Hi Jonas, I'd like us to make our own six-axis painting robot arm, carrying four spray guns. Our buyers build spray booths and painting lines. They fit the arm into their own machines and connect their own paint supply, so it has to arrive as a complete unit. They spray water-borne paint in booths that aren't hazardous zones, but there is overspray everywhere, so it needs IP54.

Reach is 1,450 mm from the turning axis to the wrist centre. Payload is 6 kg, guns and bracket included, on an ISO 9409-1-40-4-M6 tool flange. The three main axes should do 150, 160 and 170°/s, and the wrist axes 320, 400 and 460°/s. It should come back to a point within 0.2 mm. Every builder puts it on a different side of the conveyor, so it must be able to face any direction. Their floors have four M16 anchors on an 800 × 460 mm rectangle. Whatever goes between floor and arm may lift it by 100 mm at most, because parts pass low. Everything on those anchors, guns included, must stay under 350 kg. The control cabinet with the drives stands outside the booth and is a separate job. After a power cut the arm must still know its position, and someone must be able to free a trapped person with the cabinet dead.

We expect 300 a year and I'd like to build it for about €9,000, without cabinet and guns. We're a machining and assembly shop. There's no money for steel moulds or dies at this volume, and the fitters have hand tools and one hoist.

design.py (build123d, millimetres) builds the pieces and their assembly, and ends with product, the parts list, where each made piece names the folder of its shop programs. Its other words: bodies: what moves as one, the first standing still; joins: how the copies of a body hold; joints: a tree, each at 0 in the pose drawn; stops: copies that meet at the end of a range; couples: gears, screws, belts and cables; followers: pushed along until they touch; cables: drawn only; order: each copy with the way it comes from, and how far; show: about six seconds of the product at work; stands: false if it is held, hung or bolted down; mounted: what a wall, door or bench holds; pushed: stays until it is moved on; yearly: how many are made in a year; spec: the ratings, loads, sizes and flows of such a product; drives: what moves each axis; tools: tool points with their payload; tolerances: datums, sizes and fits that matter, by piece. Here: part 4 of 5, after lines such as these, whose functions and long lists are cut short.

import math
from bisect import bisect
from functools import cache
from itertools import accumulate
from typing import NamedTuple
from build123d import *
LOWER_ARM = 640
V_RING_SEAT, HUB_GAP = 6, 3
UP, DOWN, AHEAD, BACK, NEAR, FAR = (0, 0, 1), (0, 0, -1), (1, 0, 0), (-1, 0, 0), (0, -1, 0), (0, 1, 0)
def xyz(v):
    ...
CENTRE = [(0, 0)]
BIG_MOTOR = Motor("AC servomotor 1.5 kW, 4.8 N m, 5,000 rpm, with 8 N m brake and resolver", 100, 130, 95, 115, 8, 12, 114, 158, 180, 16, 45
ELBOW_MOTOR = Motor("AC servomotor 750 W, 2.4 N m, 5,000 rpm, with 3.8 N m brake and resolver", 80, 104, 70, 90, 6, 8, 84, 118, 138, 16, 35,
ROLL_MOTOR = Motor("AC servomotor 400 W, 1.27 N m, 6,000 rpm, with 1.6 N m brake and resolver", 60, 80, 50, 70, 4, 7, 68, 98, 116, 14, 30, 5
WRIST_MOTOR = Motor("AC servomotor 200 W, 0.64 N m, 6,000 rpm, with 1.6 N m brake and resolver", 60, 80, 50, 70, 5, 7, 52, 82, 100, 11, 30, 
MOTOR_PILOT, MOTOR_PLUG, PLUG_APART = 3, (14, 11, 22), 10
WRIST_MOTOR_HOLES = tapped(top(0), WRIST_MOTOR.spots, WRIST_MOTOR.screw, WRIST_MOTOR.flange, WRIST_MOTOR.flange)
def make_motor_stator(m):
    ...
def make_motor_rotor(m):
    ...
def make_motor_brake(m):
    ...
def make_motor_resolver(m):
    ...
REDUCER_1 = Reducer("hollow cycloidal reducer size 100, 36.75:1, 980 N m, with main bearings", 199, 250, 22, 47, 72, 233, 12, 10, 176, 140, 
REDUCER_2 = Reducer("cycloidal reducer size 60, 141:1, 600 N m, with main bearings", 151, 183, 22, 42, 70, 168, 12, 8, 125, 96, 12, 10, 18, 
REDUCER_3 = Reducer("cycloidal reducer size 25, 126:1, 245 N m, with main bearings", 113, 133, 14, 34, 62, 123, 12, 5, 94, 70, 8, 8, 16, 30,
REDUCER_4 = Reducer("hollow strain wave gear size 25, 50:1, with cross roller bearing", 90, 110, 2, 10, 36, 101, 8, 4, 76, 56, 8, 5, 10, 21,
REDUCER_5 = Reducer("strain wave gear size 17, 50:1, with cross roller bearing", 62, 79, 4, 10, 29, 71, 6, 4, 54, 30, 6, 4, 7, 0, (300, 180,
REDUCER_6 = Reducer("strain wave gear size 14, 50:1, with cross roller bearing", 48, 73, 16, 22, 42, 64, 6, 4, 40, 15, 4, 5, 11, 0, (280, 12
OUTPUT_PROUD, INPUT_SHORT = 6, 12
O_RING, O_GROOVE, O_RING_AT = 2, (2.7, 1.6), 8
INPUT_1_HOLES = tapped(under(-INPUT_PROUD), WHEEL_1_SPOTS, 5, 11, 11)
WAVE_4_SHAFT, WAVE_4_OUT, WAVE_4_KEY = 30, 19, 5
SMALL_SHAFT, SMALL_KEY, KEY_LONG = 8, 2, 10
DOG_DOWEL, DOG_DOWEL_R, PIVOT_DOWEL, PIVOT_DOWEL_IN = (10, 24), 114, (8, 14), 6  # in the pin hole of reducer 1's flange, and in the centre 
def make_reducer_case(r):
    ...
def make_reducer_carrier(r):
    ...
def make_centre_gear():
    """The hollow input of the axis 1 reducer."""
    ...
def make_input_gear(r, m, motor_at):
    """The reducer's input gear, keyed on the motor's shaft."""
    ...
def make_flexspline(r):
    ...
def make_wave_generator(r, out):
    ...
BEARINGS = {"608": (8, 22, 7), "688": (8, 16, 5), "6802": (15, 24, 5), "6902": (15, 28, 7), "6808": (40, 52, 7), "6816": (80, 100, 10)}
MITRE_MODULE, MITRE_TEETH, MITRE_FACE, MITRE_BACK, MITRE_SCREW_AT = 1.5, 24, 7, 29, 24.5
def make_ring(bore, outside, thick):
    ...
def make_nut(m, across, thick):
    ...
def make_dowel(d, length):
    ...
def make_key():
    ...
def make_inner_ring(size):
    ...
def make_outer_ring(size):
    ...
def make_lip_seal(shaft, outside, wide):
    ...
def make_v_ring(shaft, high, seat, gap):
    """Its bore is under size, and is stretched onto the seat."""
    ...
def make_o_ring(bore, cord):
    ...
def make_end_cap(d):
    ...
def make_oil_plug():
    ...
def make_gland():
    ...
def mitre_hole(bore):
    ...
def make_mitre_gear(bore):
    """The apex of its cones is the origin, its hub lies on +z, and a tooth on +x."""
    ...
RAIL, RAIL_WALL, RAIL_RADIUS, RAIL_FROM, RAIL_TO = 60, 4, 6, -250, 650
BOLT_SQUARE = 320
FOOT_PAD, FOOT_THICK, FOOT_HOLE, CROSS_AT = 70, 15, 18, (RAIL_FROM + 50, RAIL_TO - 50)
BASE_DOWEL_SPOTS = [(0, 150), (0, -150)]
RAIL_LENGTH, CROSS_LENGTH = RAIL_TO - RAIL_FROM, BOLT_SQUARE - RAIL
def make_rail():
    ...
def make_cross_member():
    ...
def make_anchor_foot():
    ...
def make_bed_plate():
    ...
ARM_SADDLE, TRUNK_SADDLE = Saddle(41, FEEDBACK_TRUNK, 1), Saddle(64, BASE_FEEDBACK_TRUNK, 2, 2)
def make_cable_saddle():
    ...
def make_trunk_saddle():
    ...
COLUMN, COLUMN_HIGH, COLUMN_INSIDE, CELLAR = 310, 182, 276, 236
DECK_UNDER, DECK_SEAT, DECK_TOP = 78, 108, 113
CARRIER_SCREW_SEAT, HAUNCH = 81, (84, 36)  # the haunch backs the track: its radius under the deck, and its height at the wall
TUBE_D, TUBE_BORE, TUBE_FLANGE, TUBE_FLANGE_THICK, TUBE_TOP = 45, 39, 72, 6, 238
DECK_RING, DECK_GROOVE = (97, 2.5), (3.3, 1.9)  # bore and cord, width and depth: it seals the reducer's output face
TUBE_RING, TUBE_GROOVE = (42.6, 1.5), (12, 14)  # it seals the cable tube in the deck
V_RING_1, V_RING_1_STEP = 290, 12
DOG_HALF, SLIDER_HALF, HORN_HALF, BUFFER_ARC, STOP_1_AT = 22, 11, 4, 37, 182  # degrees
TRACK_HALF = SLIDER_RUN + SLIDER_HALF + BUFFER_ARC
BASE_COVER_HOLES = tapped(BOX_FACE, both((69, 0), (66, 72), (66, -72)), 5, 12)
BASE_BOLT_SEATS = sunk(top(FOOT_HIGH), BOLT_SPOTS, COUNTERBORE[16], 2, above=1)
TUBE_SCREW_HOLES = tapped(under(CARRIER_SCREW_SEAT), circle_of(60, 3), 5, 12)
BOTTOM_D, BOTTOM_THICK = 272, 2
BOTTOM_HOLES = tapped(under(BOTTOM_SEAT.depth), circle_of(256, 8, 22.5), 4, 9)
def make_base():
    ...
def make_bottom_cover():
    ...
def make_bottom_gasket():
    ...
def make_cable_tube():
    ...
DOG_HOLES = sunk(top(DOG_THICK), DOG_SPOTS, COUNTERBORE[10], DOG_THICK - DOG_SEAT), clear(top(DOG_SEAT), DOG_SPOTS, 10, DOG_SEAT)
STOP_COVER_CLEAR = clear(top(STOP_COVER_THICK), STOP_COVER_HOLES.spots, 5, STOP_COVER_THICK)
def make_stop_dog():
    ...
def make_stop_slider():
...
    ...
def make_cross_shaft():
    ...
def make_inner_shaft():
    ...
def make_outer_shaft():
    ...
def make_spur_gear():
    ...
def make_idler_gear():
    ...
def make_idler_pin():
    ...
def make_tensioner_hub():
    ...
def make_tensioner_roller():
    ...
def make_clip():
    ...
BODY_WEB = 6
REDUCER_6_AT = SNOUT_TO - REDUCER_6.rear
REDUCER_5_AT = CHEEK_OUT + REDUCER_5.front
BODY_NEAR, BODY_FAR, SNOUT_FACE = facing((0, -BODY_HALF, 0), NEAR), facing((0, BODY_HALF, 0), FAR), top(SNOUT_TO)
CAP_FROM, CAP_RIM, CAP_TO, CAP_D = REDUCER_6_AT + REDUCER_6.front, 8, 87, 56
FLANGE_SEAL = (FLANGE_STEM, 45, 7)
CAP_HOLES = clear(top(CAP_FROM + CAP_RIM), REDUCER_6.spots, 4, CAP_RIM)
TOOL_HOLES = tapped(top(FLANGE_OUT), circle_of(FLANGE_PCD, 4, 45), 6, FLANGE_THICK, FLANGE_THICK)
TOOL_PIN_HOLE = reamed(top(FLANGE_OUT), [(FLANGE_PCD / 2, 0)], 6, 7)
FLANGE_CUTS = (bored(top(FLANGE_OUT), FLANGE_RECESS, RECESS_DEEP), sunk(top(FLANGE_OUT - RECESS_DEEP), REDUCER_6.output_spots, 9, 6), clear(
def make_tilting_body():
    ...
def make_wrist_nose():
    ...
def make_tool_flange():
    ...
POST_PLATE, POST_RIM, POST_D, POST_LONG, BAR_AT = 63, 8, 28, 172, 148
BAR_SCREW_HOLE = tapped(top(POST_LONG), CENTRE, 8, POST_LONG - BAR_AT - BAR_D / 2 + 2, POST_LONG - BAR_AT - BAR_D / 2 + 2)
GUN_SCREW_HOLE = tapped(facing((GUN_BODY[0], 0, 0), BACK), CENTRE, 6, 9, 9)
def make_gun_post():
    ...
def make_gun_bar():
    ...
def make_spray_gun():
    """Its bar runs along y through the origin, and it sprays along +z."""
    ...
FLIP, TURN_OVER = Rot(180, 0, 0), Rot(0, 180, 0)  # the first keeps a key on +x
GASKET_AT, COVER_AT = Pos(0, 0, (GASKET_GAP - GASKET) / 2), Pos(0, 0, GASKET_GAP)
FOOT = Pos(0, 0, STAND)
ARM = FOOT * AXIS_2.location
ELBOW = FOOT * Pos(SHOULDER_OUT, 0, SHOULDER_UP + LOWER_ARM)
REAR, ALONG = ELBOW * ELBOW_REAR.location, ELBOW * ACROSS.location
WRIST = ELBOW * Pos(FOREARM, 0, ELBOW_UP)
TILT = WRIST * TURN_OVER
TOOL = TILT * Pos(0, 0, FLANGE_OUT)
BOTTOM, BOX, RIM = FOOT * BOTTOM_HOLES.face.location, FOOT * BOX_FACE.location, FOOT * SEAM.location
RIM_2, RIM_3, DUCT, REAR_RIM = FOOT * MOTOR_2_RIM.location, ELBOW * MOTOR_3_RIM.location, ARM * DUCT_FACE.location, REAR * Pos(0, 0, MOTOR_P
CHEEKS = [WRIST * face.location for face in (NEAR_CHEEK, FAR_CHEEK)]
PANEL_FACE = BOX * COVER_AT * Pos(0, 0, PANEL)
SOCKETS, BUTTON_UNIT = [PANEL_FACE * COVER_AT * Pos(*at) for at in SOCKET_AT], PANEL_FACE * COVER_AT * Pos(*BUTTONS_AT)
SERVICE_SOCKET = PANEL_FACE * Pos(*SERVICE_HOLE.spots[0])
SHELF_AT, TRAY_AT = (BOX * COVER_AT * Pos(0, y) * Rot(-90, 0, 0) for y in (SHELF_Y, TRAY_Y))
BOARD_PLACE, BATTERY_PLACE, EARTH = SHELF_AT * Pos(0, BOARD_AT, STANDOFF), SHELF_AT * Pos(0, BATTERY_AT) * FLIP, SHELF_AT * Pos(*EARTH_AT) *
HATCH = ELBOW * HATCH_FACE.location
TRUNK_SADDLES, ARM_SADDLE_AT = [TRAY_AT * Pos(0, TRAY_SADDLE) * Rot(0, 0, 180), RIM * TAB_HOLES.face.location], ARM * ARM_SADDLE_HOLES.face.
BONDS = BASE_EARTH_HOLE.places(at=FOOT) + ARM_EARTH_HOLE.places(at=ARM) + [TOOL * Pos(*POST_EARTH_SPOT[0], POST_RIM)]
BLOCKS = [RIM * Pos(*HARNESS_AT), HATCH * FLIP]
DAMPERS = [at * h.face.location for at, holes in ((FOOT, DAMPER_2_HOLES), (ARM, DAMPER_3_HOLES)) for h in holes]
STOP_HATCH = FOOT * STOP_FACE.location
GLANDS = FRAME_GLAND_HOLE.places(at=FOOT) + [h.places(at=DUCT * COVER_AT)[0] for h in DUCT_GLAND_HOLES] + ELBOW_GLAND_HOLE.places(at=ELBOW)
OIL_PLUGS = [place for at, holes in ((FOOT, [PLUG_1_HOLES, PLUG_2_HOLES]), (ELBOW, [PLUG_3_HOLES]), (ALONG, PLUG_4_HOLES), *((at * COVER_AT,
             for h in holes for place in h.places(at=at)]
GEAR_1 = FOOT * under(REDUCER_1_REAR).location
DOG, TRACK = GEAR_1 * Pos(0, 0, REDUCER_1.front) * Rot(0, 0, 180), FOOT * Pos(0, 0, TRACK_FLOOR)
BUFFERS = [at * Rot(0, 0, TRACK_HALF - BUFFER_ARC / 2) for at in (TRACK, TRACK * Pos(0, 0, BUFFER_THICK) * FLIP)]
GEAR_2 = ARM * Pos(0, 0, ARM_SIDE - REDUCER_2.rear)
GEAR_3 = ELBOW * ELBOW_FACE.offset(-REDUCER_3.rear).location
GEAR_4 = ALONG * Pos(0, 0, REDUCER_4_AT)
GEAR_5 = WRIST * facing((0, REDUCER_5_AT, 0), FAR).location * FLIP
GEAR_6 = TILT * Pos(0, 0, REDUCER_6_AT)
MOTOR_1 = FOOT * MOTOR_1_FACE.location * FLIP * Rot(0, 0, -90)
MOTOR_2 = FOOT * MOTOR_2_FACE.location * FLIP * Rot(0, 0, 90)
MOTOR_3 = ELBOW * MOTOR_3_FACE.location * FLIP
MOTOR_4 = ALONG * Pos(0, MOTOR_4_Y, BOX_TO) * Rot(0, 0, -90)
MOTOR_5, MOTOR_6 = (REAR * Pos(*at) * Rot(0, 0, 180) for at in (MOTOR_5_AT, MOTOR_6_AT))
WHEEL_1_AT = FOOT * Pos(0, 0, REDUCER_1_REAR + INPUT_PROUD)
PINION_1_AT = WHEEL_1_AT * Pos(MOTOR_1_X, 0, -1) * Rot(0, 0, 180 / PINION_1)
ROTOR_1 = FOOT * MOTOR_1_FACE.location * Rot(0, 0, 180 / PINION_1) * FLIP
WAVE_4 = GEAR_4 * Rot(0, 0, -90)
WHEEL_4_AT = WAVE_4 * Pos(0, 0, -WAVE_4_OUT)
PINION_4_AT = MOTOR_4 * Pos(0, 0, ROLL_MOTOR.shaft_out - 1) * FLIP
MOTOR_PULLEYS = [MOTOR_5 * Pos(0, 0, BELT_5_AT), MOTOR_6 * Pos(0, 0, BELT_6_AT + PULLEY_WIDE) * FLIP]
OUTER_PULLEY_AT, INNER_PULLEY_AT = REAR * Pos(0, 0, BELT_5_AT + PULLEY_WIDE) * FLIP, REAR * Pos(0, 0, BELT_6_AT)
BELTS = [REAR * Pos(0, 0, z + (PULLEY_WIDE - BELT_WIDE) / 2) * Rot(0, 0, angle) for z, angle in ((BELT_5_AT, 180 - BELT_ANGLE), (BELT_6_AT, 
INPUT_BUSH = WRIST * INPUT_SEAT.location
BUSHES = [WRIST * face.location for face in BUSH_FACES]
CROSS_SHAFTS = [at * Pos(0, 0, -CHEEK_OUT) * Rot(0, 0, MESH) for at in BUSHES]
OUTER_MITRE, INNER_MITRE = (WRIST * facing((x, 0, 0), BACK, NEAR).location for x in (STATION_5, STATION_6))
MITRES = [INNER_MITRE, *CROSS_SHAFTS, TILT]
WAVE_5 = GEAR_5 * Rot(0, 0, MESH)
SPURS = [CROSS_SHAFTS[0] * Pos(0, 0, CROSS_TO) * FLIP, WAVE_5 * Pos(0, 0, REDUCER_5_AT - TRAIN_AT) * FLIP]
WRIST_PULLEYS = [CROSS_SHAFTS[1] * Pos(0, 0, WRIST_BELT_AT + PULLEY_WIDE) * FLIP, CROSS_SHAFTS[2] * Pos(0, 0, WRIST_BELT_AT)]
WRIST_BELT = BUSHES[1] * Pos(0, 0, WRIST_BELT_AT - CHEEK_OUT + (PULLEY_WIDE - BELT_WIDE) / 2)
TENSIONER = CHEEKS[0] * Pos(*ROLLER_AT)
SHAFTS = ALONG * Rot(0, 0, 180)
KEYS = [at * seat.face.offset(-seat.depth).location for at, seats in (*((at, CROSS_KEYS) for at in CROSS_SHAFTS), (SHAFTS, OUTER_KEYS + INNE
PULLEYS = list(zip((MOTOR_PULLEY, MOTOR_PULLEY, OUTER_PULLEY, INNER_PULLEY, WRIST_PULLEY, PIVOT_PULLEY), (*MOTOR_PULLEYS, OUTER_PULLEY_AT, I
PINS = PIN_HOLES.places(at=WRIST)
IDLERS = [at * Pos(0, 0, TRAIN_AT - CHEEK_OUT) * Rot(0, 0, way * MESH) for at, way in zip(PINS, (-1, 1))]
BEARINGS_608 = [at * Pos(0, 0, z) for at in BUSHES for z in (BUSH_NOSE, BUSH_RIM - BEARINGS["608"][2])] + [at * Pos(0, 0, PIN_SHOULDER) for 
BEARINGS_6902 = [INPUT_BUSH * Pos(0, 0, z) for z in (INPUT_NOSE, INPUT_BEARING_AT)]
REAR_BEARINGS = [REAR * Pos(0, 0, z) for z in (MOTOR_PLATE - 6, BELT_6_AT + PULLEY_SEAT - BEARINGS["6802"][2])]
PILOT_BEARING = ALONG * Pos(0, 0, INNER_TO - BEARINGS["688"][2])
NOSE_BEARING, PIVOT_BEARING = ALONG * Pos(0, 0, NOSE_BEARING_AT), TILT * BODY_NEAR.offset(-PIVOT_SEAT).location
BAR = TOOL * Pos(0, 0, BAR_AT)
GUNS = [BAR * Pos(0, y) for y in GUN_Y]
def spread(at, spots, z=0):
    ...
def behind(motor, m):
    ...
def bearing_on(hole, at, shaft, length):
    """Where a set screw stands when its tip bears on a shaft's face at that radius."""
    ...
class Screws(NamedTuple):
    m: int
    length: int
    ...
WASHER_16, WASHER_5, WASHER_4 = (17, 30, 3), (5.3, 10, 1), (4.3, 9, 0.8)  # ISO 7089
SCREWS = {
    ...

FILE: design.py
    "Cable tube screw": Screws(5, 16, TUBE_SCREW_HOLES.places(TUBE_FLANGE_THICK, FOOT), ["base"]),
    "Saddle screw": Screws(4, 25, [p for at in TRUNK_SADDLES for p in TRUNK_SADDLE.holes.places(at=at)] + ARM_SADDLE.holes.places(at=ARM_SADDLE_AT), ["base"] * 2 + ["frame"] * 2 + ["lower arm"] * 2),
    "Bonding screw": Screws(4, 8, [at * Pos(0, 0, WASHER_4[2]) for at in BONDS], ["base", "lower arm", "flange"]),
    "Bottom screw": Screws(4, 10, spread(BOTTOM * COVER_AT, BOTTOM_HOLES.spots, BOTTOM_THICK), ["base"]),
    "Base cover screw": Screws(5, 16, spread(PANEL_FACE, BASE_COVER_HOLES.spots), ["base"]),
    "Stop cover screw": Screws(5, 20, STOP_COVER_CLEAR.places(at=STOP_HATCH * COVER_AT), ["base"]),
    "Panel screw": Screws(4, 10, spread(PANEL_FACE * COVER_AT, PANEL_TAPS.spots, SOCKET_FLANGE), ["base"]),
    "Battery screw": Screws(4, 8, spread(BATTERY_PLACE, BATTERY_SPOTS, 3), ["base"]),
    "Board screw": Screws(3, 6, spread(BOARD_PLACE, BOARD_SPOTS, BOARD_THICK), ["base"]),
    "Case 1 screw": Screws(10, 40, spread(DOG, REDUCER_1.spots[1:-1]), ["frame"]),
    "Dog screw": Screws(10, 50, DOG_HOLES[1].places(at=DOG), ["frame"]),
    "Wheel screw": Screws(5, 25, WHEEL_1_HOLES.places(at=WHEEL_1_AT), ["centre gear"]),
    "Pinion 1 set screw": Screws(5, 6, bearing_on(AXIS_1_PINION.screw_hole, PINION_1_AT, BIG_MOTOR.shaft / 2, 6), ["rotor 1"], "ISO4026"),
    "Main motor screw": Screws(8, 25, behind(MOTOR_1, BIG_MOTOR) + behind(MOTOR_2, BIG_MOTOR), ["frame"]),
    "Case 2 screw": Screws(8, 35, spread(GEAR_2, REDUCER_2.spots, REDUCER_2.front), ["frame"]),
    "Input gear 2 screw": Screws(5, 60, spread(GEAR_2, CENTRE, REDUCER_2.length - INPUT_SHORT), ["rotor 2"]),
    "Harness screw with thread lock": Screws(5, 10, HARNESS_PLATE_HOLES.places(HARNESS_PLATE, FOOT), ["frame"]),
    "Frame block screw": Screws(4, 20, JUNCTION_HOLES.places(at=BLOCKS[0]), ["frame"]),

    "Hood screw": Screws(6, 20, HOOD_SCREW_HOLES[1].places(at=RIM * COVER_AT), ["frame"]),
    "Motor cover screw": Screws(5, 20, COVER_2.holes[1].places(at=RIM_2 * COVER_AT) + COVER_3.holes[1].places(at=RIM_3 * COVER_AT), ["frame"] * 4 + ["elbow"] * 4),
    "Damper screw": Screws(DAMPER_SCREW, 12, [at * Pos(0, 0, DAMPER_FLOOR + WASHER_5[2]) for at in DAMPERS], ["frame"] * 2 + ["lower arm"] * 2),
    "Lower arm screw": Screws(10, 40, spread(ARM, REDUCER_2.output_spots, HUB_SEAT + SHARED_WASHER[2]), ["lower arm"]),
    "Elbow screw": Screws(8, 35, ELBOW_HUB.holes[2].places(at=ARM), ["lower arm"]),
    "Duct cover screw": Screws(5, 20, DUCT_SCREW_HOLES[1].places(at=DUCT * COVER_AT), ["lower arm"]),
    "Case 3 screw": Screws(5, 30, spread(GEAR_3, REDUCER_3.spots, REDUCER_3.front), ["elbow"]),
    "Input gear 3 screw": Screws(5, 50, spread(GEAR_3, CENTRE, REDUCER_3.length - INPUT_SHORT), ["rotor 3"]),
    "Elbow motor screw": Screws(6, 20, behind(MOTOR_3, ELBOW_MOTOR), ["elbow"]),
    "Roll motor screw": Screws(4, 16, behind(MOTOR_4, ROLL_MOTOR), ["elbow"]),
    "Gear 4 set screw": Screws(4, 6, bearing_on(AXIS_4_PINION.screw_hole, PINION_4_AT, ROLL_MOTOR.shaft / 2, 6) + bearing_on(AXIS_4_WHEEL.screw_hole, WHEEL_4_AT, WAVE_4_SHAFT / 2, 6), ["rotor 4", "wave generator 4"], "ISO4026"),
    "Case 4 screw": Screws(4, 16, spread(GEAR_4 * FLIP, REDUCER_4.spots, -REDUCER_4.rear), ["elbow"]),
    "Nose screw": Screws(8, 40, NOSE_FRONT_CUTS[-1].places(at=ALONG), ["elbow"]),
    "Wrist motor screw": Screws(5, 16, spread(REAR_RIM, WRIST_MOTOR_SPOTS), ["elbow"]),
    "Elbow block screw": Screws(4, 25, JUNCTION_HOLES.places(at=BLOCKS[1]), ["elbow"]),
    "Junction cover screw": Screws(5, 20, HATCH_SCREW_HOLES[1].places(at=HATCH * COVER_AT), ["elbow"]),
    "Motor plate screw": Screws(5, 16, spread(REAR_RIM, MOTOR_PLATE_HOLES.spots, -5.5), ["elbow"]),
    "Pulley set screw": Screws(4, 6, [p for pulley, at in PULLEYS for p in bearing_on(pulley.screw_hole, at, pulley.bore / 2, 6)], ["rotor 5", "rotor 6", "outer shaft", "inner shaft", "cross shaft 6", "pivot shaft"], "ISO4026"),
    "Elbow cover screw": Screws(6, 20, REAR_SCREW_HOLES[1].places(at=REAR_RIM * COVER_AT), ["elbow"]),
    "Hub screw": Screws(5, 16, HUB_SCREW_HOLES.places(at=ALONG), ["forearm"]),
    "Forearm screw": Screws(5, 20, TUBE_REAR_CLEAR.places(at=ALONG), ["forearm"]),
    "Wrist screw": Screws(6, 25, TUBE_FRONT_HOLES.places(WRIST_FLANGE, ALONG), ["forearm"]),
    "Tensioner screw": Screws(5, 25, ROLLER_HOLE.places(ROLLER_SEAT, WRIST), ["forearm"]),
    "Input bush screw": Screws(4, 16, INPUT_BUSH_HOLES.places(at=INPUT_BUSH), ["forearm"]),
    "Gear bush screw": Screws(4, 12, [p for at in BUSHES for p in GEAR_BUSH_HOLES.places(at=at)], ["forearm"]),
    "Case 5 screw": Screws(4, 16, spread(GEAR_5 * FLIP, REDUCER_5.spots, -REDUCER_5.rear), ["forearm"]),
    "Wrist damper screw": Screws(4, 20, PAD_HOLES.places(PAD_THICK + WASHER_4[2], WRIST), ["forearm"]),
    "Wrist cover screw": Screws(4, 20, [p for at in CHEEKS for p in SIDE_SCREW_HOLES[-1].places(at=at * COVER_AT)], ["forearm"]),
    "Mitre set screw": Screws(3, 5, bearing_on(mitre_hole(SHAFT_SEAT), OUTER_MITRE, SHAFT_SEAT / 2, 5) + [p for at in MITRES for p in bearing_on(mitre_hole(SMALL_SHAFT), at, SMALL_SHAFT / 2, 5)], ["outer shaft", "inner shaft", "cross shaft 5", "cross shaft 6", "pivot shaft", "wave generator 6"], "ISO4026"),
    "Spur set screw": Screws(3, 5, [p for at in SPURS for p in bearing_on(SPUR.screw_hole, at, SMALL_SHAFT / 2, 5)], ["cross shaft 5", "wave generator 5"], "ISO4026"),
    "Tilting body screw": Screws(4, 12, spread(GEAR_5, REDUCER_5.output_spots, REDUCER_5.length + BODY_WEB), ["wrist"]),
    "Case 6 screw": Screws(4, 20, CAP_HOLES.places(at=TILT), ["wrist"]),
    "Flange screw": Screws(5, 25, FLANGE_CUTS[2].places(at=TILT), ["flange"]),
    "Tool screw": Screws(6, 16, spread(TOOL, TOOL_HOLES.spots, POST_RIM), ["flange"]),
    "Bar set screw": Screws(8, 16, BAR_SCREW_HOLE.places(at=TOOL), ["flange"], "ISO4026"),
    "Gun set screw": Screws(6, 8, [p for at in GUNS for p in GUN_SCREW_HOLE.places(at=at)], ["flange"], "ISO4026"),
}


def screws(name):
    return [at * SCREWS[name].shape for at in SCREWS[name].places]


if __name__ == "__main__":
    rail, cross_member, anchor_foot, saddle, stop_buffer, key = make_rail(), make_cross_member(), make_anchor_foot(), make_trunk_saddle(), make_stop_buffer(), make_key()
    socket, socket_gasket, plug, clinch_nut, block, gland, oil_plug = make_socket(), make_socket_gasket(), make_plug(), make_clinch_nut(), make_connector_block(), make_gland(), make_oil_plug()
    main_stator, main_rotor, main_brake, main_resolver = (make(BIG_MOTOR) for make in (make_motor_stator, make_motor_rotor, make_motor_brake, make_motor_resolver))
    wrist_stator, wrist_rotor, wrist_brake, wrist_resolver = (make(WRIST_MOTOR) for make in (make_motor_stator, make_motor_rotor, make_motor_brake, make_motor_resolver))
    motor_pulley, wrist_cover, wrist_gasket, gun, shoulder_damper, damper = make_motor_pulley(), make_wrist_cover(), make_wrist_gasket(), make_spray_gun(), make_shoulder_damper(), make_damper()
    bush, cross_shaft, mitre_gear, spur_gear, idler, idler_pin, clip = make_gear_bush(), make_cross_shaft(), make_mitre_gear(SMALL_SHAFT), make_spur_gear(), make_idler_gear(), make_idler_pin(), make_clip()
    assembly = Compound(children=[
        *[Pos(RAIL_FROM, side * BOLT_SQUARE / 2, RAIL / 2) * rail for side in (-1, 1)],  # Rail
        *[Pos(x, -CROSS_LENGTH / 2, RAIL / 2) * Rot(0, 0, 90) * cross_member for x in CROSS_AT],  # Cross member
        *[Pos(x) * Rot(0, 0, turn) * Pos(0, (BOLT_SQUARE + RAIL) / 2) * anchor_foot for turn in (180, 0) for x in CROSS_AT],  # Anchor foot
        Pos(0, 0, RAIL) * make_bed_plate(),  # Bed plate-1
        *[at * make_dowel(12, 24) for at in spread(FOOT, BASE_DOWEL_SPOTS, -12)],  # Foot dowel
        *[at * make_ring(*WASHER_16) for at in BASE_BOLT_SEATS.places(-BASE_BOLT_SEATS.depth, FOOT)],  # Foot washer
        FOOT * make_base(),  # Base-1
        FOOT * Pos(0, 0, CARRIER_SCREW_SEAT) * make_cable_tube(),  # Cable tube-1
        *[at * saddle for at in TRUNK_SADDLES],  # Trunk saddle
        ARM_SADDLE_AT * make_cable_saddle(),  # Cable saddle-1
        FOOT * Pos(0, 0, COLUMN_HIGH - V_RING_SEAT) * make_v_ring(V_RING_1, 8, V_RING_SEAT, HUB_GAP),  # V-ring 1-1
        TRACK * make_stop_slider(),  # Stop slider-1
        *[at * stop_buffer for at in BUFFERS],  # Stop buffer
        DOG * make_stop_dog(),  # Stop dog-1
        DOG * Pos(DOG_DOWEL_R, 0, -DOG_DOWEL[1] / 2) * make_dowel(*DOG_DOWEL),  # Dog dowel-1
        STOP_HATCH * GASKET_AT * make_stop_gasket(),  # Stop gasket-1
        STOP_HATCH * COVER_AT * make_stop_cover(),  # Stop cover-1
        *[at * make_ring(*WASHER_4) for at in BONDS],  # Bonding washer
        FOOT * Pos(0, 0, DECK_SEAT - DECK_GROOVE[1] / 2) * make_o_ring(*DECK_RING),  # Deck O-ring-1
        FOOT * Pos(0, 0, CARRIER_SCREW_SEAT + sum(TUBE_GROOVE) / 2) * make_o_ring(*TUBE_RING),  # Tube O-ring-1
        BOTTOM * GASKET_AT * make_bottom_gasket(),  # Bottom gasket-1
        BOTTOM * COVER_AT * make_bottom_cover(),  # Bottom cover-1
        BOX * GASKET_AT * make_base_gasket(),  # Base gasket-1
        BOX * COVER_AT * make_base_cover(),  # Base cover-1
        *[at * socket for at in SOCKETS],  # Socket
        *[at * plug for at in SOCKETS],  # Plug
        *[PANEL_FACE * GASKET_AT * Pos(*at) * socket_gasket for at in SOCKET_AT],  # Socket gasket
        PANEL_FACE * GASKET_AT * Pos(*BUTTONS_AT) * make_button_gasket(),  # Button gasket-1
        BUTTON_UNIT * make_button_unit(),  # Brake release unit-1
        SERVICE_SOCKET * make_service_socket(),  # Service socket-1
        *[at * make_stud(4, 12) for at in spread(PANEL_FACE * TURN_OVER, PANEL_STUD_HOLES.spots)],  # Panel stud
        *[at * make_nut(4, 7, 3.2) for at in spread(PANEL_FACE * TURN_OVER, PANEL_STUD_HOLES.spots, PANEL + SHELF)],  # Panel nut
        SHELF_AT * make_board_plate(),  # Board plate-1
        TRAY_AT * make_saddle_tray(),  # Saddle tray-1
        *[at * clinch_nut for at in spread(SHELF_AT * Pos(0, BATTERY_AT), BATTERY_SPOTS, SHELF) + spread(TRAY_AT * TURN_OVER, TRAY_SPOTS, SHELF)],  # Clinch nut
        *[at * make_ring(3, STANDOFF_SHANK, STANDOFF) for at in spread(BOARD_PLACE, BOARD_SPOTS, -STANDOFF)],  # Standoff
        BOARD_PLACE * make_measurement_board(),  # Measurement board-1
        BATTERY_PLACE * make_battery(),  # Battery-1
        EARTH * Pos(0, 0, -SHELF) * make_stud(5, 16),  # Earth stud-1
        EARTH * make_ring(*WASHER_5),  # Earth washer-1
        EARTH * Pos(0, 0, WASHER_5[2]) * make_nut(5, 8, 4.7),  # Earth nut-1

        GEAR_1 * make_reducer_case(REDUCER_1),  # Reducer 1 case-1
        GEAR_1 * make_reducer_carrier(REDUCER_1),  # Reducer 1 carrier-1
        GEAR_1 * make_centre_gear(),  # Reducer 1 centre gear-1
        GEAR_1 * Pos(0, 0, O_RING_AT) * make_o_ring(*REDUCER_1.o_ring),  # O-ring 1-1
        WHEEL_1_AT * make_axis_1_wheel(),  # Axis 1 wheel-1
        PINION_1_AT * make_axis_1_pinion(),  # Axis 1 pinion-1
        FOOT * make_frame(),  # Frame-1
        FOOT * Pos(0, 0, CHAMBER_TOP) * make_lip_seal(*TUBE_SEAL),  # Tube seal-1
        *[at * main_stator for at in (MOTOR_1, MOTOR_2)],  # Main motor stator
        *[at * main_rotor for at in (ROTOR_1, MOTOR_2)],  # Main motor rotor
        *[at * main_brake for at in (MOTOR_1, MOTOR_2)],  # Main motor brake
        *[at * main_resolver for at in (MOTOR_1, MOTOR_2)],  # Main motor resolver
        RIM * make_harness_plate(),  # Harness plate-1
        *[at * block for at in BLOCKS],  # Connector block
        RIM * GASKET_AT * make_hood_gasket(),  # Hood gasket-1
        RIM * COVER_AT * make_hood(),  # Hood-1
        RIM_2 * GASKET_AT * make_motor_2_gasket(),  # Motor 2 gasket-1
        RIM_2 * COVER_AT * make_motor_2_cover(),  # Motor 2 cover-1
        *[at * gland for at in GLANDS],  # Conduit gland
        *[at * oil_plug for at in OIL_PLUGS],  # Oil plug

        GEAR_2 * make_reducer_case(REDUCER_2),  # Reducer 2 case-1
        GEAR_2 * make_reducer_carrier(REDUCER_2),  # Reducer 2 carrier-1
        GEAR_2 * Rot(0, 0, 90) * make_input_gear(REDUCER_2, BIG_MOTOR, ARM_SIDE - REDUCER_2.rear - MOTOR_2_SEAT),  # Reducer 2 input gear-1
        GEAR_2 * Pos(0, 0, O_RING_AT) * make_o_ring(*REDUCER_2.o_ring),  # O-ring 2-1
        ARM * Pos(0, 0, ARM_SIDE - V_RING_SEAT) * make_v_ring(V_RING_2, 8, V_RING_SEAT, HUB_GAP),  # V-ring 2-1
        *[at * shoulder_damper for at in DAMPERS[:2]],  # Shoulder damper
        *[at * damper for at in DAMPERS[2:]],  # Damper
        *[at * Pos(0, 0, DAMPER_FLOOR) * make_ring(*WASHER_5) for at in DAMPERS],  # Damper washer
        ARM * make_lower_arm(),  # Lower arm-1
        ARM * Pos(0, 0, HUB_SEAT) * make_shared_washer(),  # Shared washer-1
        ARM * Pos(0, 0, HUB_SEAT) * make_end_cap(SHOULDER_HUB.cap),  # Shoulder cap-1
        ARM * Pos(0, LOWER_ARM, HUB_SEAT) * make_end_cap(ELBOW_HUB.cap),  # Elbow cap-1
        DUCT * GASKET_AT * make_duct_gasket(),  # Duct gasket-1
        DUCT * COVER_AT * make_duct_cover(),  # Duct cover-1

        GEAR_3 * make_reducer_case(REDUCER_3),  # Reducer 3 case-1
        GEAR_3 * make_reducer_carrier(REDUCER_3),  # Reducer 3 carrier-1
        GEAR_3 * make_input_gear(REDUCER_3, ELBOW_MOTOR, ARM_SIDE - REDUCER_3.rear - MOTOR_3_SEAT),  # Reducer 3 input gear-1
        GEAR_3 * Pos(0, 0, O_RING_AT) * make_o_ring(*REDUCER_3.o_ring),  # O-ring 3-1
        ARM * Pos(0, LOWER_ARM, ARM_SIDE - V_RING_SEAT) * make_v_ring(V_RING_3, 7, V_RING_SEAT, HUB_GAP),  # V-ring 3-1
        ELBOW * make_elbow_housing(),  # Elbow housing-1
        MOTOR_3 * make_motor_stator(ELBOW_MOTOR),  # Elbow motor stator-1
        MOTOR_3 * make_motor_rotor(ELBOW_MOTOR),  # Elbow motor rotor-1
        MOTOR_3 * make_motor_brake(ELBOW_MOTOR),  # Elbow motor brake-1
        MOTOR_3 * make_motor_resolver(ELBOW_MOTOR),  # Elbow motor resolver-1
        RIM_3 * GASKET_AT * make_motor_3_gasket(),  # Motor 3 gasket-1
        RIM_3 * COVER_AT * make_motor_3_cover(),  # Motor 3 cover-1
        HATCH * GASKET_AT * make_junction_gasket(),  # Junction gasket-1
        HATCH * COVER_AT * make_junction_cover(),  # Junction cover-1

        ALONG * make_gear_plate(),  # Gear plate-1
        *[at * make_dowel(6, 16) for at in GEAR_PLATE_DOWELS.places(-8, ELBOW)],  # Gear plate dowel
        MOTOR_4 * make_motor_stator(ROLL_MOTOR),  # Roll motor stator-1
        MOTOR_4 * make_motor_rotor(ROLL_MOTOR),  # Roll motor rotor-1
        MOTOR_4 * make_motor_brake(ROLL_MOTOR),  # Roll motor brake-1
        MOTOR_4 * make_motor_resolver(ROLL_MOTOR),  # Roll motor resolver-1
        PINION_4_AT * make_axis_4_pinion(),  # Axis 4 pinion-1
        WHEEL_4_AT * make_axis_4_wheel(),  # Axis 4 wheel-1
        GEAR_4 * make_reducer_case(REDUCER_4),  # Reducer 4 circular spline-1
        GEAR_4 * make_flexspline(REDUCER_4),  # Reducer 4 flexspline-1
        WAVE_4 * make_wave_generator(REDUCER_4, WAVE_4_OUT),  # Reducer 4 wave generator-1
        ALONG * make_nose(),  # Nose-1
        NOSE_BEARING * make_outer_ring("6816"),  # Forearm bearing outer ring-1
        NOSE_BEARING * make_inner_ring("6816"),  # Forearm bearing inner ring-1
        ALONG * Pos(0, 0, NOSE_TO - HUB_SEAL[2]) * make_lip_seal(*HUB_SEAL),  # Forearm seal-1
        ALONG * make_forearm_hub(),  # Forearm hub-1
        ALONG * make_forearm_tube(),  # Forearm tube-1
        *[at * make_dowel(4, 12) for at in HUB_DOWEL.places(-6, ALONG) + WRIST_DOWEL.places(-6, WRIST)],  # Forearm dowel

        REAR * make_motor_plate(),  # Motor plate-1
        *[at * make_dowel(4, 12) for at in MOTOR_PLATE_DOWELS.places(-6, ELBOW)],  # Motor plate dowel
        *[at * wrist_stator for at in (MOTOR_5, MOTOR_6)],  # Wrist motor stator
        *[at * wrist_rotor for at in (MOTOR_5, MOTOR_6)],  # Wrist motor rotor
        *[at * wrist_brake for at in (MOTOR_5, MOTOR_6)],  # Wrist motor brake
        *[at * wrist_resolver for at in (MOTOR_5, MOTOR_6)],  # Wrist motor resolver
        *[at * motor_pulley for at in MOTOR_PULLEYS],  # Motor pulley
        OUTER_PULLEY_AT * make_outer_pulley(),  # Outer pulley-1
        INNER_PULLEY_AT * make_inner_pulley(),  # Inner pulley-1
        BELTS[0] * make_belt(OUTER_PULLEY, MOTOR_PULLEY, BELT_CENTRES),  # Axis 5 belt-1
        BELTS[1] * make_belt(INNER_PULLEY, MOTOR_PULLEY, BELT_CENTRES),  # Axis 6 belt-1
        *[at * make_outer_ring("6802") for at in REAR_BEARINGS],  # Rear bearing outer ring
        *[at * make_inner_ring("6802") for at in REAR_BEARINGS],  # Rear bearing inner ring
        REAR_RIM * GASKET_AT * make_elbow_gasket(),  # Elbow gasket-1
        REAR_RIM * COVER_AT * make_elbow_cover(),  # Elbow cover-1
        SHAFTS * make_outer_shaft(),  # Outer shaft-1
        SHAFTS * make_inner_shaft(),  # Inner shaft-1
        *[at * key for at in KEYS],  # Parallel key
        ALONG * Pos(0, 0, OUTER_TO) * make_end_guide(),  # End guide-1
        ALONG * Pos(0, 0, OUTER_TO + GUIDE_RIM) * make_ring(*MITRE_SPACER),  # Mitre spacer-1
        ALONG * Pos(0, 0, (OUTER_FROM + OUTER_TO) / 2) * make_middle_guide(),  # Middle guide-1

        WRIST * make_wrist_housing(),  # Wrist housing-1
        INPUT_BUSH * make_input_bush(),  # Input bush-1
        *[at * make_outer_ring("6902") for at in BEARINGS_6902],  # Input bearing outer ring
        *[at * make_inner_ring("6902") for at in BEARINGS_6902],  # Input bearing inner ring
        *[at * make_lip_seal(*SHAFT_SEAL) for at in (INPUT_BUSH * Pos(0, 0, INPUT_RIM - SHAFT_SEAL[2]), ALONG * PLATE_SEAL_SEAT.face.location * FLIP, ALONG * Pos(0, 0, HUB_SEAL_AT))],  # Input seal
        PILOT_BEARING * make_outer_ring("688"),  # Pilot bearing outer ring-1
        PILOT_BEARING * make_inner_ring("688"),  # Pilot bearing inner ring-1
        OUTER_MITRE * make_mitre_gear(SHAFT_SEAT),  # Hollow mitre gear-1
        *[at * mitre_gear for at in MITRES],  # Mitre gear
        *[at * bush for at in BUSHES[:2]],  # Gear bush
        BUSHES[2] * make_pivot_bush(),  # Pivot bush-1
        *[at * Pos(0, 0, CROSS_SEAL_AT) * make_lip_seal(*CROSS_SEAL) for at in BUSHES],  # Cross shaft seal
        *[at * Pos(0, 0, sum(BUSH_GROOVE) / 2) * make_o_ring(*BUSH_RING) for at in BUSHES],  # Bush O-ring
        *[at * cross_shaft for at in CROSS_SHAFTS],  # Cross shaft
        *[at * make_outer_ring("608") for at in BEARINGS_608],  # Gear bearing outer ring
        *[at * make_inner_ring("608") for at in BEARINGS_608],  # Gear bearing inner ring
        *[at * spur_gear for at in SPURS],  # Spur gear
        WRIST_PULLEYS[0] * make_wrist_pulley(),  # Wrist pulley-1
        WRIST_PULLEYS[1] * make_pivot_pulley(),  # Pivot pulley-1
        WRIST_BELT * make_belt(WRIST_PULLEY, PIVOT_PULLEY, -STATION_6, (ROLLER_AT[0] - STATION_6, ROLLER_AT[1], ROLLER_D / 2)),  # Wrist belt-1
        TENSIONER * make_tensioner_hub(),  # Tensioner hub-1
        TENSIONER * make_tensioner_roller(),  # Tensioner roller-1
        *[at * idler_pin for at in PINS],  # Idler pin
        *[at * idler for at in IDLERS],  # Idler gear
        *[at * Pos(0, 0, PIN_GROOVE[0]) * clip for at in PINS],  # Idler clip
        GEAR_5 * make_reducer_case(REDUCER_5),  # Reducer 5 circular spline-1
        GEAR_5 * make_flexspline(REDUCER_5),  # Reducer 5 flexspline-1
        WAVE_5 * make_wave_generator(REDUCER_5, TRAIN_AT + SPUR.length - REDUCER_5_AT),  # Reducer 5 wave generator-1
        WRIST * ROOT_FACE.location * make_wrist_damper(),  # Wrist damper-1
        *[at * make_ring(*PAD_SPACER) for at in PAD_HOLES.places(at=WRIST)],  # Pad spacer
        *[at * make_ring(*WASHER_4) for at in PAD_HOLES.places(PAD_THICK, WRIST)],  # Pad washer
        *[at * GASKET_AT * wrist_gasket for at in CHEEKS],  # Wrist gasket
        *[at * COVER_AT * wrist_cover for at in CHEEKS],  # Wrist cover

        TILT * make_tilting_body(),  # Tilting body-1
        PIVOT_BEARING * make_outer_ring("6808"),  # Pivot bearing outer ring-1

        PIVOT_BEARING * make_inner_ring("6808"),  # Pivot bearing inner ring-1
        TILT * BODY_NEAR.offset(-PIVOT_SEAL[2]).location * make_lip_seal(*PIVOT_SEAL),  # Pivot seal-1
        GEAR_5 * Pos(0, 0, REDUCER_5.length - PIVOT_DOWEL_IN) * make_dowel(*PIVOT_DOWEL),  # Pivot dowel-1
        GEAR_6 * make_reducer_case(REDUCER_6),  # Reducer 6 circular spline-1
        GEAR_6 * make_flexspline(REDUCER_6),  # Reducer 6 flexspline-1
        GEAR_6 * make_wave_generator(REDUCER_6, REDUCER_6_AT - CROSS_FROM),  # Reducer 6 wave generator-1
        TILT * make_wrist_nose(),  # Wrist nose-1
        TILT * Pos(0, 0, CAP_TO - FLANGE_SEAL[2]) * make_lip_seal(*FLANGE_SEAL),  # Flange seal-1
        TILT * make_tool_flange(),  # Tool flange-1
        TOOL_PIN_HOLE.places(-6, TILT)[0] * make_dowel(6, 12),  # Tool dowel-1
        TOOL * make_gun_post(),  # Gun post-1
        BAR * Rot(90, 0, 0) * make_gun_bar(),  # Gun bar-1
        *[at * gun for at in GUNS],  # Spray gun

        *screws("Foot bolt"),  # Foot bolt
        *screws("Carrier 1 screw"),  # Carrier 1 screw
        *screws("Cable tube screw"),  # Cable tube screw
        *screws("Saddle screw"),  # Saddle screw
        *screws("Bonding screw"),  # Bonding screw
        *screws("Bottom screw"),  # Bottom screw
        *screws("Base cover screw"),  # Base cover screw
        *screws("Stop cover screw"),  # Stop cover screw
        *screws("Panel screw"),  # Panel screw
        *screws("Battery screw"),  # Battery screw
        *screws("Board screw"),  # Board screw
        *screws("Case 1 screw"),  # Case 1 screw
        *screws("Dog screw"),  # Dog screw
        *screws("Wheel screw"),  # Wheel screw
        *screws("Pinion 1 set screw"),  # Pinion 1 set screw
        *screws("Main motor screw"),  # Main motor screw
        *screws("Case 2 screw"),  # Case 2 screw
        *screws("Input gear 2 screw"),  # Input gear 2 screw
        *screws("Harness screw with thread lock"),  # Harness screw with thread lock
        *screws("Frame block screw"),  # Frame block screw
        *screws("Hood screw"),  # Hood screw
        *screws("Motor cover screw"),  # Motor cover screw
        *screws("Damper screw"),  # Damper screw
        *screws("Lower arm screw"),  # Lower arm screw
        *screws("Elbow screw"),  # Elbow screw
        *screws("Duct cover screw"),  # Duct cover screw
        *screws("Case 3 screw"),  # Case 3 screw
        *screws("Input gear 3 screw"),  # Input gear 3 screw
        *screws("Elbow motor screw"),  # Elbow motor screw
        *screws("Roll motor screw"),  # Roll motor screw
        *screws("Gear 4 set screw"),  # Gear 4 set screw
        *screws("Case 4 screw"),  # Case 4 screw
        *screws("Nose screw"),  # Nose screw
        *screws("Wrist motor screw"),  # Wrist motor screw
        *screws("Elbow block screw"),  # Elbow block screw
        *screws("Junction cover screw"),  # Junction cover screw
        *screws("Motor plate screw"),  # Motor plate screw
        *screws("Pulley set screw"),  # Pulley set screw
        *screws("Elbow cover screw"),  # Elbow cover screw
        *screws("Hub screw"),  # Hub screw
        *screws("Forearm screw"),  # Forearm screw
        *screws("Wrist screw"),  # Wrist screw
        *screws("Tensioner screw"),  # Tensioner screw
        *screws("Input bush screw"),  # Input bush screw
        *screws("Gear bush screw"),  # Gear bush screw
        *screws("Case 5 screw"),  # Case 5 screw
        *screws("Wrist damper screw"),  # Wrist damper screw
        *screws("Wrist cover screw"),  # Wrist cover screw
        *screws("Mitre set screw"),  # Mitre set screw
        *screws("Spur set screw"),  # Spur set screw
        *screws("Tilting body screw"),  # Tilting body screw
        *screws("Case 6 screw"),  # Case 6 screw
        *screws("Flange screw"),  # Flange screw
        *screws("Tool screw"),  # Tool screw
        *screws("Bar set screw"),  # Bar set screw
        *screws("Gun set screw"),  # Gun set screw
    ])


# ---------------------------------------------------------------- pieces and their copies
ORANGE, DARK = "#e8541c paint", "#2a2d30 paint"
IRON, DUCTILE, A356, ALUMINIUM, MILD, SHEET, C45, GEAR_STEEL, NBR, TPU = "cast iron", "ductile iron", "aluminium A356", "aluminium 6061-T6", "mild steel S235", "steel DC01", "steel C45", "case-hardening steel 16MnCr5", "rubber NBR", "TPU"
MADE = {
    (MILD, DARK): ["Rail", "Cross member", "Anchor foot", "Bed plate"],
    (IRON, ORANGE): ["Base", "Frame"],
    (DUCTILE, ORANGE): ["Lower arm", "Forearm tube"],
    (A356, ORANGE): ["Hood", "Motor 2 cover", "Duct cover", "Elbow housing", "Motor 3 cover", "Junction cover", "Elbow cover", "Nose", "Wrist housing", "Wrist cover", "Tilting body"],
    (ALUMINIUM, ORANGE): ["Motor plate", "Gear plate", "Wrist nose", "Stop cover"],
    (ALUMINIUM, "aluminium"): ["Cable saddle", "Trunk saddle", "Motor pulley", "Outer pulley", "Inner pulley", "Wrist pulley", "Pivot pulley", "Gear bush", "Input bush", "Gun post"],
    (MILD, "dark grey paint"): ["Base cover"],
    (SHEET, "zinc steel"): ["Bottom cover", "Board plate", "Saddle tray", "Harness plate"],
    (C45, ORANGE): ["Forearm hub", "Shared washer"],
    (TPU, "#e8541c plastic"): ["Shoulder damper", "Damper", "Stop buffer"],
    (C45, "blackened steel"): ["Tool flange", "Stop dog", "Stop slider", "Pivot bush"],
    (C45, "steel"): ["Cable tube", "Outer shaft", "Inner shaft", "Cross shaft", "Idler pin"],
    (GEAR_STEEL, "steel"): ["Axis 1 pinion", "Axis 1 wheel", "Axis 4 pinion", "Axis 4 wheel", "Spur gear", "Idler gear"],
    ("phosphor bronze", "bronze"): ["End guide", "Middle guide"],
    ("stainless steel 304", "stainless steel"): ["Gun bar"],
    (NBR, "black rubber"): ["Bottom gasket", "Base gasket", "Socket gasket", "Button gasket", "Hood gasket", "Motor 2 gasket", "Duct gasket", "Motor 3 gasket", "Junction gasket", "Elbow gasket", "Wrist gasket", "Stop gasket", "Wrist damper"],
    ("FR4", "green"): ["Measurement board"],
}
PAINTED = ("Lower arm screw", "Hood screw", "Junction cover screw", "Wrist screw", "Motor cover screw", "Duct cover screw", "Elbow cover screw", "Wrist cover screw", "Forearm screw", "Nose screw")
MATERIAL = {name: material for (material, _), names in MADE.items() for name in names}


def bought(name, material, finish, grams=None, threads=None):
    return {"bought": name, "material": material, "finish": finish} | ({"grams": grams} if grams else {}) | ({"threads": threads} if threads else {})


def male(d, pitch, length):
    return [{"male": True, "d": d, "pitch": pitch, "from": [0, 0, 0], "to": [0, 0, -length]}]


def motor_parts(name):
    return [f"{name} motor {part}" for part in ("stator", "rotor", "brake", "resolver")]


def reducer_parts(axis):
    parts = ("case", "carrier", "centre gear" if axis == 1 else "input gear") if axis < 4 else ("circular spline", "flexspline", "wave generator")
    return [f"Reducer {axis} {part}" for part in parts]


def motor_pieces(name, m):
    threads = (m is WRIST_MOTOR and WRIST_MOTOR_HOLES.threads(), m.shaft_end and m.shaft_end.threads(), None, None)
    return {part: bought(m.name, "steel", finish, grams, t) for part, finish, grams, t in zip(motor_parts(name), ("black paint", "steel", "black paint", "dark grey plastic"), m.grams, threads)}


def reducer_pieces(axis, r):
    threads = (None, r.output_holes.threads(), axis == 1 and INPUT_1_HOLES.threads())
    return {part: bought(r.name, "steel", "steel", grams, t) for part, grams, t in zip(reducer_parts(axis), r.grams, threads)}


def bearing_pieces(name, size):
    bore, outside, wide = BEARINGS[size]
    spec = bought(f"ball bearing {size}-2RS, {bore} x {outside} x {wide}", "bearing steel 100Cr6", "steel")
    return {f"{name} bearing {ring} ring": spec for ring in ("outer", "inner")}


def lip_seal(sizes):
    return bought("radial shaft seal NBR {} x {} x {}".format(*sizes), NBR, "black rubber")


def o_ring(bore, cord):
    return bought(f"O-ring NBR {round(2 * bore) / 2:g} x {cord}", NBR, "black rubber")


def mitre(bore):
    return bought(f"mitre gear, module {MITRE_MODULE}, {MITRE_TEETH} teeth, bore {bore}, hardened", GEAR_STEEL, "blackened steel", threads=mitre_hole(bore).threads())


def copies(name, *numbers):
    return [f"{name}-{n}" for n in numbers or [1]]


def ones(*names):
    return [f"{name}-1" for name in names]


def every(name, count):
    return copies(name, *range(1, count + 1))


def motor(name, n=1):
    return [f"{part}-{n}" for part in motor_parts(name)]


def motor_case(name, n=1):
    return [part for part in motor(name, n) if "rotor" not in part]


def rings(name, *numbers):
    return [c for ring in ("outer", "inner") for c in copies(f"{name} bearing {ring} ring", *numbers)]


def with_screws(bodies):
    for name, s in SCREWS.items():
        for n in range(len(s.places)):
            bodies[s.bodies[n % len(s.bodies)]].append(f"{name}-{n + 1}")
    return bodies


def hinge(name, on, moves, at, axis, span=None):
    return {"name": name, "type": "hinge", "on": on, "moves": moves, "at": xyz(at.position), "axis": list(axis)} | ({"range": span} if span else {})


def spindle(name, on, at, axis):
    return hinge(name, on, name, at, axis)


def mesh(follows, drive, ratio, *between, **more):
    return {"follows": follows, "drive": drive, "ratio": ratio, "between": list(between), **more}


# ---------------------------------------------------------------- order of assembly
def put(names, way=None, travel=60, **more):
    return {"put": [names] if isinstance(names, str) else names} | ({"from": xyz(way), "travel": travel} if way else {}) | more


def group(name, *steps):
    return {"group": name, "steps": list(steps)}


def out_of(at):
    return Plane(at).z_dir


def tighten(name, first=1, last=None):
    """The screws of one kind that go in along one direction."""
    s = SCREWS[name]
    return put(copies(name, *range(first, (last or len(s.places)) + 1)), out_of(s.places[first - 1]), s.length + s.m + 5)


def lay_key(n):
    return put(f"Parallel key-{n}", out_of(KEYS[n - 1]), 6)


def close_plug(n):
    return put(f"Oil plug-{n}", out_of(OIL_PLUGS[n - 1]), 30)


def set_screw(name, n):
    return tighten(name, n, n)


CHEEK_BUSHES = [*every("Gear bush", 2), "Pivot bush-1"]


def bush_group(n):
    """A cross shaft with its mitre gear goes into its bush from the inner end."""
    way = out_of(BUSHES[n - 1])
    return [group(f"cross shaft {n}", put(f"Cross shaft-{n}"), lay_key(2 * n - 1), put(f"Mitre gear-{n + 1}", -way, 25), set_screw("Mitre set screw", n + 2)),
            group(f"cross drive {n}", put(CHEEK_BUSHES[n - 1]), put(f"Bush O-ring-{n}", -way, 30), put(f"Cross shaft seal-{n}", -way, 25), put(rings("Gear", 2 * n - 1), -way, 20), put(rings("Gear", 2 * n), way, 15),
                  put(f"@cross shaft {n}", -way, 60), lay_key(2 * n))]


def buffer_step(n, side):
    """It goes in by the window, and is pushed along the track to its end."""
    return put(f"Stop buffer-{n}", AHEAD, 90, turn={"at": xyz(TRACK.position), "axis": list(UP), "angle": side * (BUFFER_ARC / 2 - TRACK_HALF - 3)})


def damper_steps(copy, n):
    way = out_of(DAMPERS[n - 1])
    return put(copy, way, 20), put(f"Damper washer-{n}", way, 35), tighten("Damper screw", n, n)


def idler_group(n):
    return group(f"idler {n}", put(f"Idler gear-{n}"), put(rings("Gear", 6 + n), out_of(PINS[n - 1]), 15))


# Cables have no step of their own: the trunks are laid before the saddles and bonding screws are tightened, and the leads are plugged before each cover goes on
# A trunk is drawn in with bare crimp contacts, which are then pushed into its plug. A fitting sleeve covers each shaft's end and key seat while it passes a lip seal.
ORDER = [
    put(every("Rail", 2)), put(every("Cross member", 2), UP, 80), put(every("Anchor foot", 4), UP, 80), put("Bed plate-1", UP), put(every("Foot dowel", 2), UP, 30),
    group("gear unit 1", put(ones(*reducer_parts(1))), put("O-ring 1-1", UP, 30), put("Axis 1 wheel-1", UP, 30), tighten("Wheel screw")),
    group("base", put("Base-1"), put("Deck O-ring-1", UP, 90), put("V-ring 1-1", UP, 20), buffer_step(1, 1), buffer_step(2, -1), put("Stop slider-1", AHEAD, 90),
          put("Stop gasket-1", AHEAD, 20), put("Stop cover-1", AHEAD, 50), tighten("Stop cover screw"), close_plug(12)),
    group("stop dog", put("Stop dog-1"), put("Dog dowel-1", UP, 20)),
    group("cable tube", put("Cable tube-1"), put("Tube O-ring-1", UP, 160)),
    group("turning frame", put("Frame-1"), put("Tube seal-1", DOWN, 70), put("@gear unit 1", DOWN, 80), tighten("Case 1 screw"), put("@stop dog", DOWN, 30), tighten("Dog screw"), put("@base", DOWN, 120), tighten("Carrier 1 screw"),
          put("@cable tube", DOWN, 250), tighten("Cable tube screw"), put("Bottom gasket-1", DOWN, 20), put("Bottom cover-1", DOWN, 20), tighten("Bottom screw")),
    put("@turning frame", UP, 80), put(every("Foot washer", 4), UP, 20), tighten("Foot bolt"), put(copies("Oil plug", 1, 2), UP, 130),
    group("harness plate", put("Harness plate-1"), put("Connector block-1", -out_of(RIM), 20), tighten("Frame block screw"), put("Trunk saddle-2", AHEAD, 30), tighten("Saddle screw", 3, 4)),
    put("@harness plate", out_of(RIM), 150), tighten("Harness screw with thread lock"),
    group("motor 1", put(motor("Main", 1)), put("Axis 1 pinion-1", DOWN, 50), tighten("Pinion 1 set screw")),
    put("@motor 1", UP, 240), tighten("Main motor screw", 1, 4),
    group("gear unit 2", put(ones(*reducer_parts(2))), put("O-ring 2-1", FAR, 50)),
    put("@gear unit 2", NEAR, 80), tighten("Case 2 screw"), put(copies("Oil plug", 3, 4), FAR, 150), put(motor("Main", 2), FAR, 200), tighten("Main motor screw", 5, 8), tighten("Input gear 2 screw"),
    put("V-ring 2-1", NEAR), *damper_steps("Shoulder damper-1", 1), *damper_steps("Shoulder damper-2", 2), put("Conduit gland-1", NEAR, 30),
    group("lower arm", put("Lower arm-1"), *damper_steps("Damper-1", 3), *damper_steps("Damper-2", 4), put("Cable saddle-1", NEAR, 70), tighten("Saddle screw", 5),
          put("Bonding washer-2", NEAR, 70), tighten("Bonding screw", 2, 2)),
    put("@lower arm", NEAR, 80), put("Shared washer-1", NEAR, 40), tighten("Lower arm screw"), put("Shoulder cap-1", NEAR, 40),
    group("gear unit 3", put(ones(*reducer_parts(3))), put("O-ring 3-1", FAR, 40)),
    group("elbow", put("Elbow housing-1"), put("@gear unit 3", NEAR), tighten("Case 3 screw"), put(copies("Oil plug", 5, 6), FAR, 130), put(motor("Elbow"), FAR, 160), tighten("Elbow motor screw"), tighten("Input gear 3 screw"),
          put("V-ring 3-1", NEAR), put("Conduit gland-4", NEAR, 30), put(every("Gear plate dowel", 2), AHEAD, 20), put(every("Motor plate dowel", 2), BACK, 20)),
    put("@elbow", FAR, 80), tighten("Elbow screw"), put("Elbow cap-1", NEAR, 40),
    group("gear unit 4", put(ones(*reducer_parts(4))), put("Axis 4 wheel-1", BACK, 30), set_screw("Gear 4 set screw", 2)),
    group("motor 4", put(motor("Roll")), put("Axis 4 pinion-1", AHEAD, 40), set_screw("Gear 4 set screw", 1)),
    group("gear plate", put("Gear plate-1"), put("Input seal-2", AHEAD, 15)),
    group("forearm hub", put("Forearm hub-1"), put("Input seal-3", AHEAD, 70), put("Forearm dowel-1", AHEAD, 15)),
    group("nose", put("Nose-1"), put("@gear unit 4", BACK, 70), tighten("Case 4 screw"), put(rings("Forearm"), AHEAD, 30), put("Forearm seal-1", AHEAD, 20), put("@forearm hub", AHEAD, 60), tighten("Hub screw"),
          put("@gear plate", BACK, 20), close_plug(7), close_plug(8), put("@motor 4", BACK, 40), tighten("Roll motor screw")),
    put("@nose", AHEAD, 130), tighten("Nose screw"), put("Forearm tube-1", AHEAD, 20), tighten("Forearm screw"),
    group("inner shaft", put("Inner shaft-1"), put("Middle guide-1", BACK, 330)),
    group("drive shafts", put("Input bush-1"), put(rings("Input", 1), AHEAD, 15), put(rings("Input", 2), BACK, 25), put("Outer shaft-1", BACK, 70), put("Input seal-1", BACK, 530), lay_key(8),
          put("Hollow mitre gear-1", AHEAD, 25), set_screw("Mitre set screw", 1), put("@inner shaft", BACK, 700), put("End guide-1", AHEAD, 130), put("Mitre spacer-1", AHEAD, 130), lay_key(10), put("Mitre gear-1", AHEAD, 80), set_screw("Mitre set screw", 2)),
    group("tilting body", put("Tilting body-1"), put("Pivot dowel-1", FAR, 20), put(rings("Pivot"), NEAR, 20), put("Pivot seal-1", NEAR, 15), close_plug(11)),
    group("gear unit 6", put(ones(*reducer_parts(6))), put("Mitre gear-5", UP, 25), set_screw("Mitre set screw", 6)),
    group("wrist nose", put("Wrist nose-1"), put("Flange seal-1", DOWN, 15)),
    *(g for n in (1, 2, 3) for g in bush_group(n)), *(idler_group(n) for n in (1, 2)),
    group("wrist", put("Wrist housing-1"), put(every("Idler pin", 2), FAR, 20), put("Wrist damper-1", AHEAD, 130), put(every("Pad spacer", 2), AHEAD, 130), put(every("Pad washer", 2), AHEAD, 130), tighten("Wrist damper screw"),
          put("Forearm dowel-2", BACK, 15), put(rings("Pilot"), BACK, 180), put("@drive shafts", BACK, 180), tighten("Input bush screw"), put("@tilting body", AHEAD, 110), put(ones(*reducer_parts(5)), FAR, 30), tighten("Case 5 screw"), tighten("Tilting body screw"),
          put("@cross drive 1", FAR, 50), tighten("Gear bush screw", 1, 4), put("@cross drive 2", NEAR, 50), put("@cross drive 3", NEAR, 50), tighten("Gear bush screw", 5),
          put(every("Spur gear", 2), FAR, 25), set_screw("Spur set screw", 1), set_screw("Spur set screw", 2), put("@idler 1", FAR, 20), put("@idler 2", FAR, 20), put(every("Idler clip", 2), BACK, 12),
          put("Wrist pulley-1", NEAR, 25), set_screw("Pulley set screw", 5), put("Wrist belt-1", NEAR, 25), put("Pivot pulley-1", NEAR, 25), set_screw("Pulley set screw", 6), put(ones("Tensioner hub", "Tensioner roller"), NEAR, 25), tighten("Tensioner screw"),
          *(step for n, way in ((1, NEAR), (2, FAR)) for step in (put(f"Wrist gasket-{n}", way, 40), put(f"Wrist cover-{n}", way, 40), tighten("Wrist cover screw", 7 * n - 6, 7 * n), put(f"Oil plug-{8 + n}", way, 20)))),
    put("@wrist", AHEAD, 560), *(put(copies("Wrist screw", n, n + 1), path=[[28, 0, 0], [0, 0, side * 40]]) for n, side in ((1, 1), (3, -1))),
    put("@gear unit 6", DOWN, 50), put("@wrist nose", DOWN, 40), tighten("Case 6 screw"), put("Tool flange-1", DOWN, 30), tighten("Flange screw"),
    group("motor plate", put("Motor plate-1"), put(rings("Rear"), BACK, 15), put(motor("Wrist", 1), AHEAD, 40), put(motor("Wrist", 2), AHEAD, 40), tighten("Wrist motor screw")),
    put("@motor plate", BACK, 120), tighten("Motor plate screw"),
    group("inner pulley", put("Inner pulley-1"), put(rings("Rear", 2), AHEAD, 15)),
    lay_key(7), put("Outer pulley-1", BACK, 40), set_screw("Pulley set screw", 3), put("Axis 5 belt-1", BACK, 40), put("Motor pulley-1", BACK, 30), set_screw("Pulley set screw", 1),
    put("Motor pulley-2", BACK, 30), set_screw("Pulley set screw", 2), put("Axis 6 belt-1", BACK, 30), lay_key(9), put("@inner pulley", BACK, 30), set_screw("Pulley set screw", 4),
    group("board plate", put("Board plate-1"), put(every("Clinch nut", 2), UP, 10), put(every("Standoff", 4), DOWN, 15), put("Earth stud-1", UP, 25)),
    group("saddle tray", put("Saddle tray-1"), put(copies("Clinch nut", 3, 4), DOWN, 10), put("Trunk saddle-1", UP, 20), tighten("Saddle screw", 1, 2)),
    group("connector plate", put("Base cover-1"), put(every("Panel stud", 4), BACK, 20), put("@board plate", AHEAD, 20), put("@saddle tray", AHEAD, 20), put(every("Panel nut", 4), AHEAD, 10),
          put("Measurement board-1", UP, 30), tighten("Board screw"), put("Battery-1", DOWN, 20), tighten("Battery screw"), put("Earth washer-1", DOWN, 20), put("Earth nut-1", DOWN, 20),
          put("Service socket-1", BACK, 20), put([*every("Socket gasket", 2), "Button gasket-1"], BACK, 10), put([*every("Socket", 2), *every("Plug", 2)], BACK, 30), put("Brake release unit-1", BACK, 30), tighten("Panel screw")),
    put("Bonding washer-1", BACK, 130), tighten("Bonding screw", 1, 1), put("Base gasket-1", BACK, 20), put("@connector plate", BACK, PLATE_TRAVEL), tighten("Base cover screw"),
    put("Hood gasket-1", out_of(RIM), 130), put("Hood-1", out_of(RIM), 130), tighten("Hood screw"),
    put("Motor 2 gasket-1", FAR), put("Motor 2 cover-1", FAR), tighten("Motor cover screw", 1, 4), put("Motor 3 gasket-1", FAR), put("Motor 3 cover-1", FAR), tighten("Motor cover screw", 5),
    put("Duct gasket-1", NEAR, 20), put("Duct cover-1", NEAR, 20), tighten("Duct cover screw"), put("Conduit gland-2", out_of(GLANDS[1]), 20), put("Conduit gland-3", out_of(GLANDS[2]), 20),
    put("Elbow gasket-1", BACK, 50), put("Elbow cover-1", BACK, 50), tighten("Elbow cover screw"),
    put("Connector block-2", FAR, 30), tighten("Elbow block screw"), put("Junction gasket-1", FAR), put("Junction cover-1", FAR), tighten("Junction cover screw"),
    put("Tool dowel-1", DOWN, 15), put("Gun post-1", DOWN, 20), tighten("Tool screw"), put("Bonding washer-3", DOWN, 15), tighten("Bonding screw", 3), put("Gun bar-1", NEAR, 130), tighten("Bar set screw"),
    put("Spray gun-2", NEAR, 90), put("Spray gun-1", NEAR, 50), put("Spray gun-3", FAR, 90), put("Spray gun-4", FAR, 50), tighten("Gun set screw"),
]


# ---------------------------------------------------------------- cables and hoses
def run(body, at, *points):
    return [(body, (at * Pos(*p)).position) for p in points]


def cable(d, finish, *runs):
    stops = [stop for r in runs for stop in r]
    legs = [(b - a).normalized() for (_, a), (_, b) in zip(stops, stops[1:])]
    ways = [(a + b).normalized() for a, b in zip(legs[:1] + legs, legs + legs[-1:])]
    return {"d": d, "finish": finish, "through": [[body, xyz(p), xyz(way)] for (body, p), way in zip(stops, ways)]}


def moved(points, *by):
    return [Vector(p) + Vector(*by) for p in points]


def plug_of(body, at, m, side, way=1):
    """The last stretch of a lead into a motor's plug, from the shaft's end (way 1) or from the rear."""
    z = 2 - m.brake + MOTOR_PLUG[2] * (way > 0)
    return run(body, at, *((side * PLUG_APART, m.size / 2 + MOTOR_PLUG[1] / 2, z + way * ahead) for ahead in (8, 0)))


def socket_of(body, block, row, place):
    """The first stretch of a lead out of a connector block."""
    return run(body, block, *((row * JUNCTION_PITCH[0] / 2, place * JUNCTION_PITCH[1], -JUNCTION_HIGH - out) for out in (0, 6)))
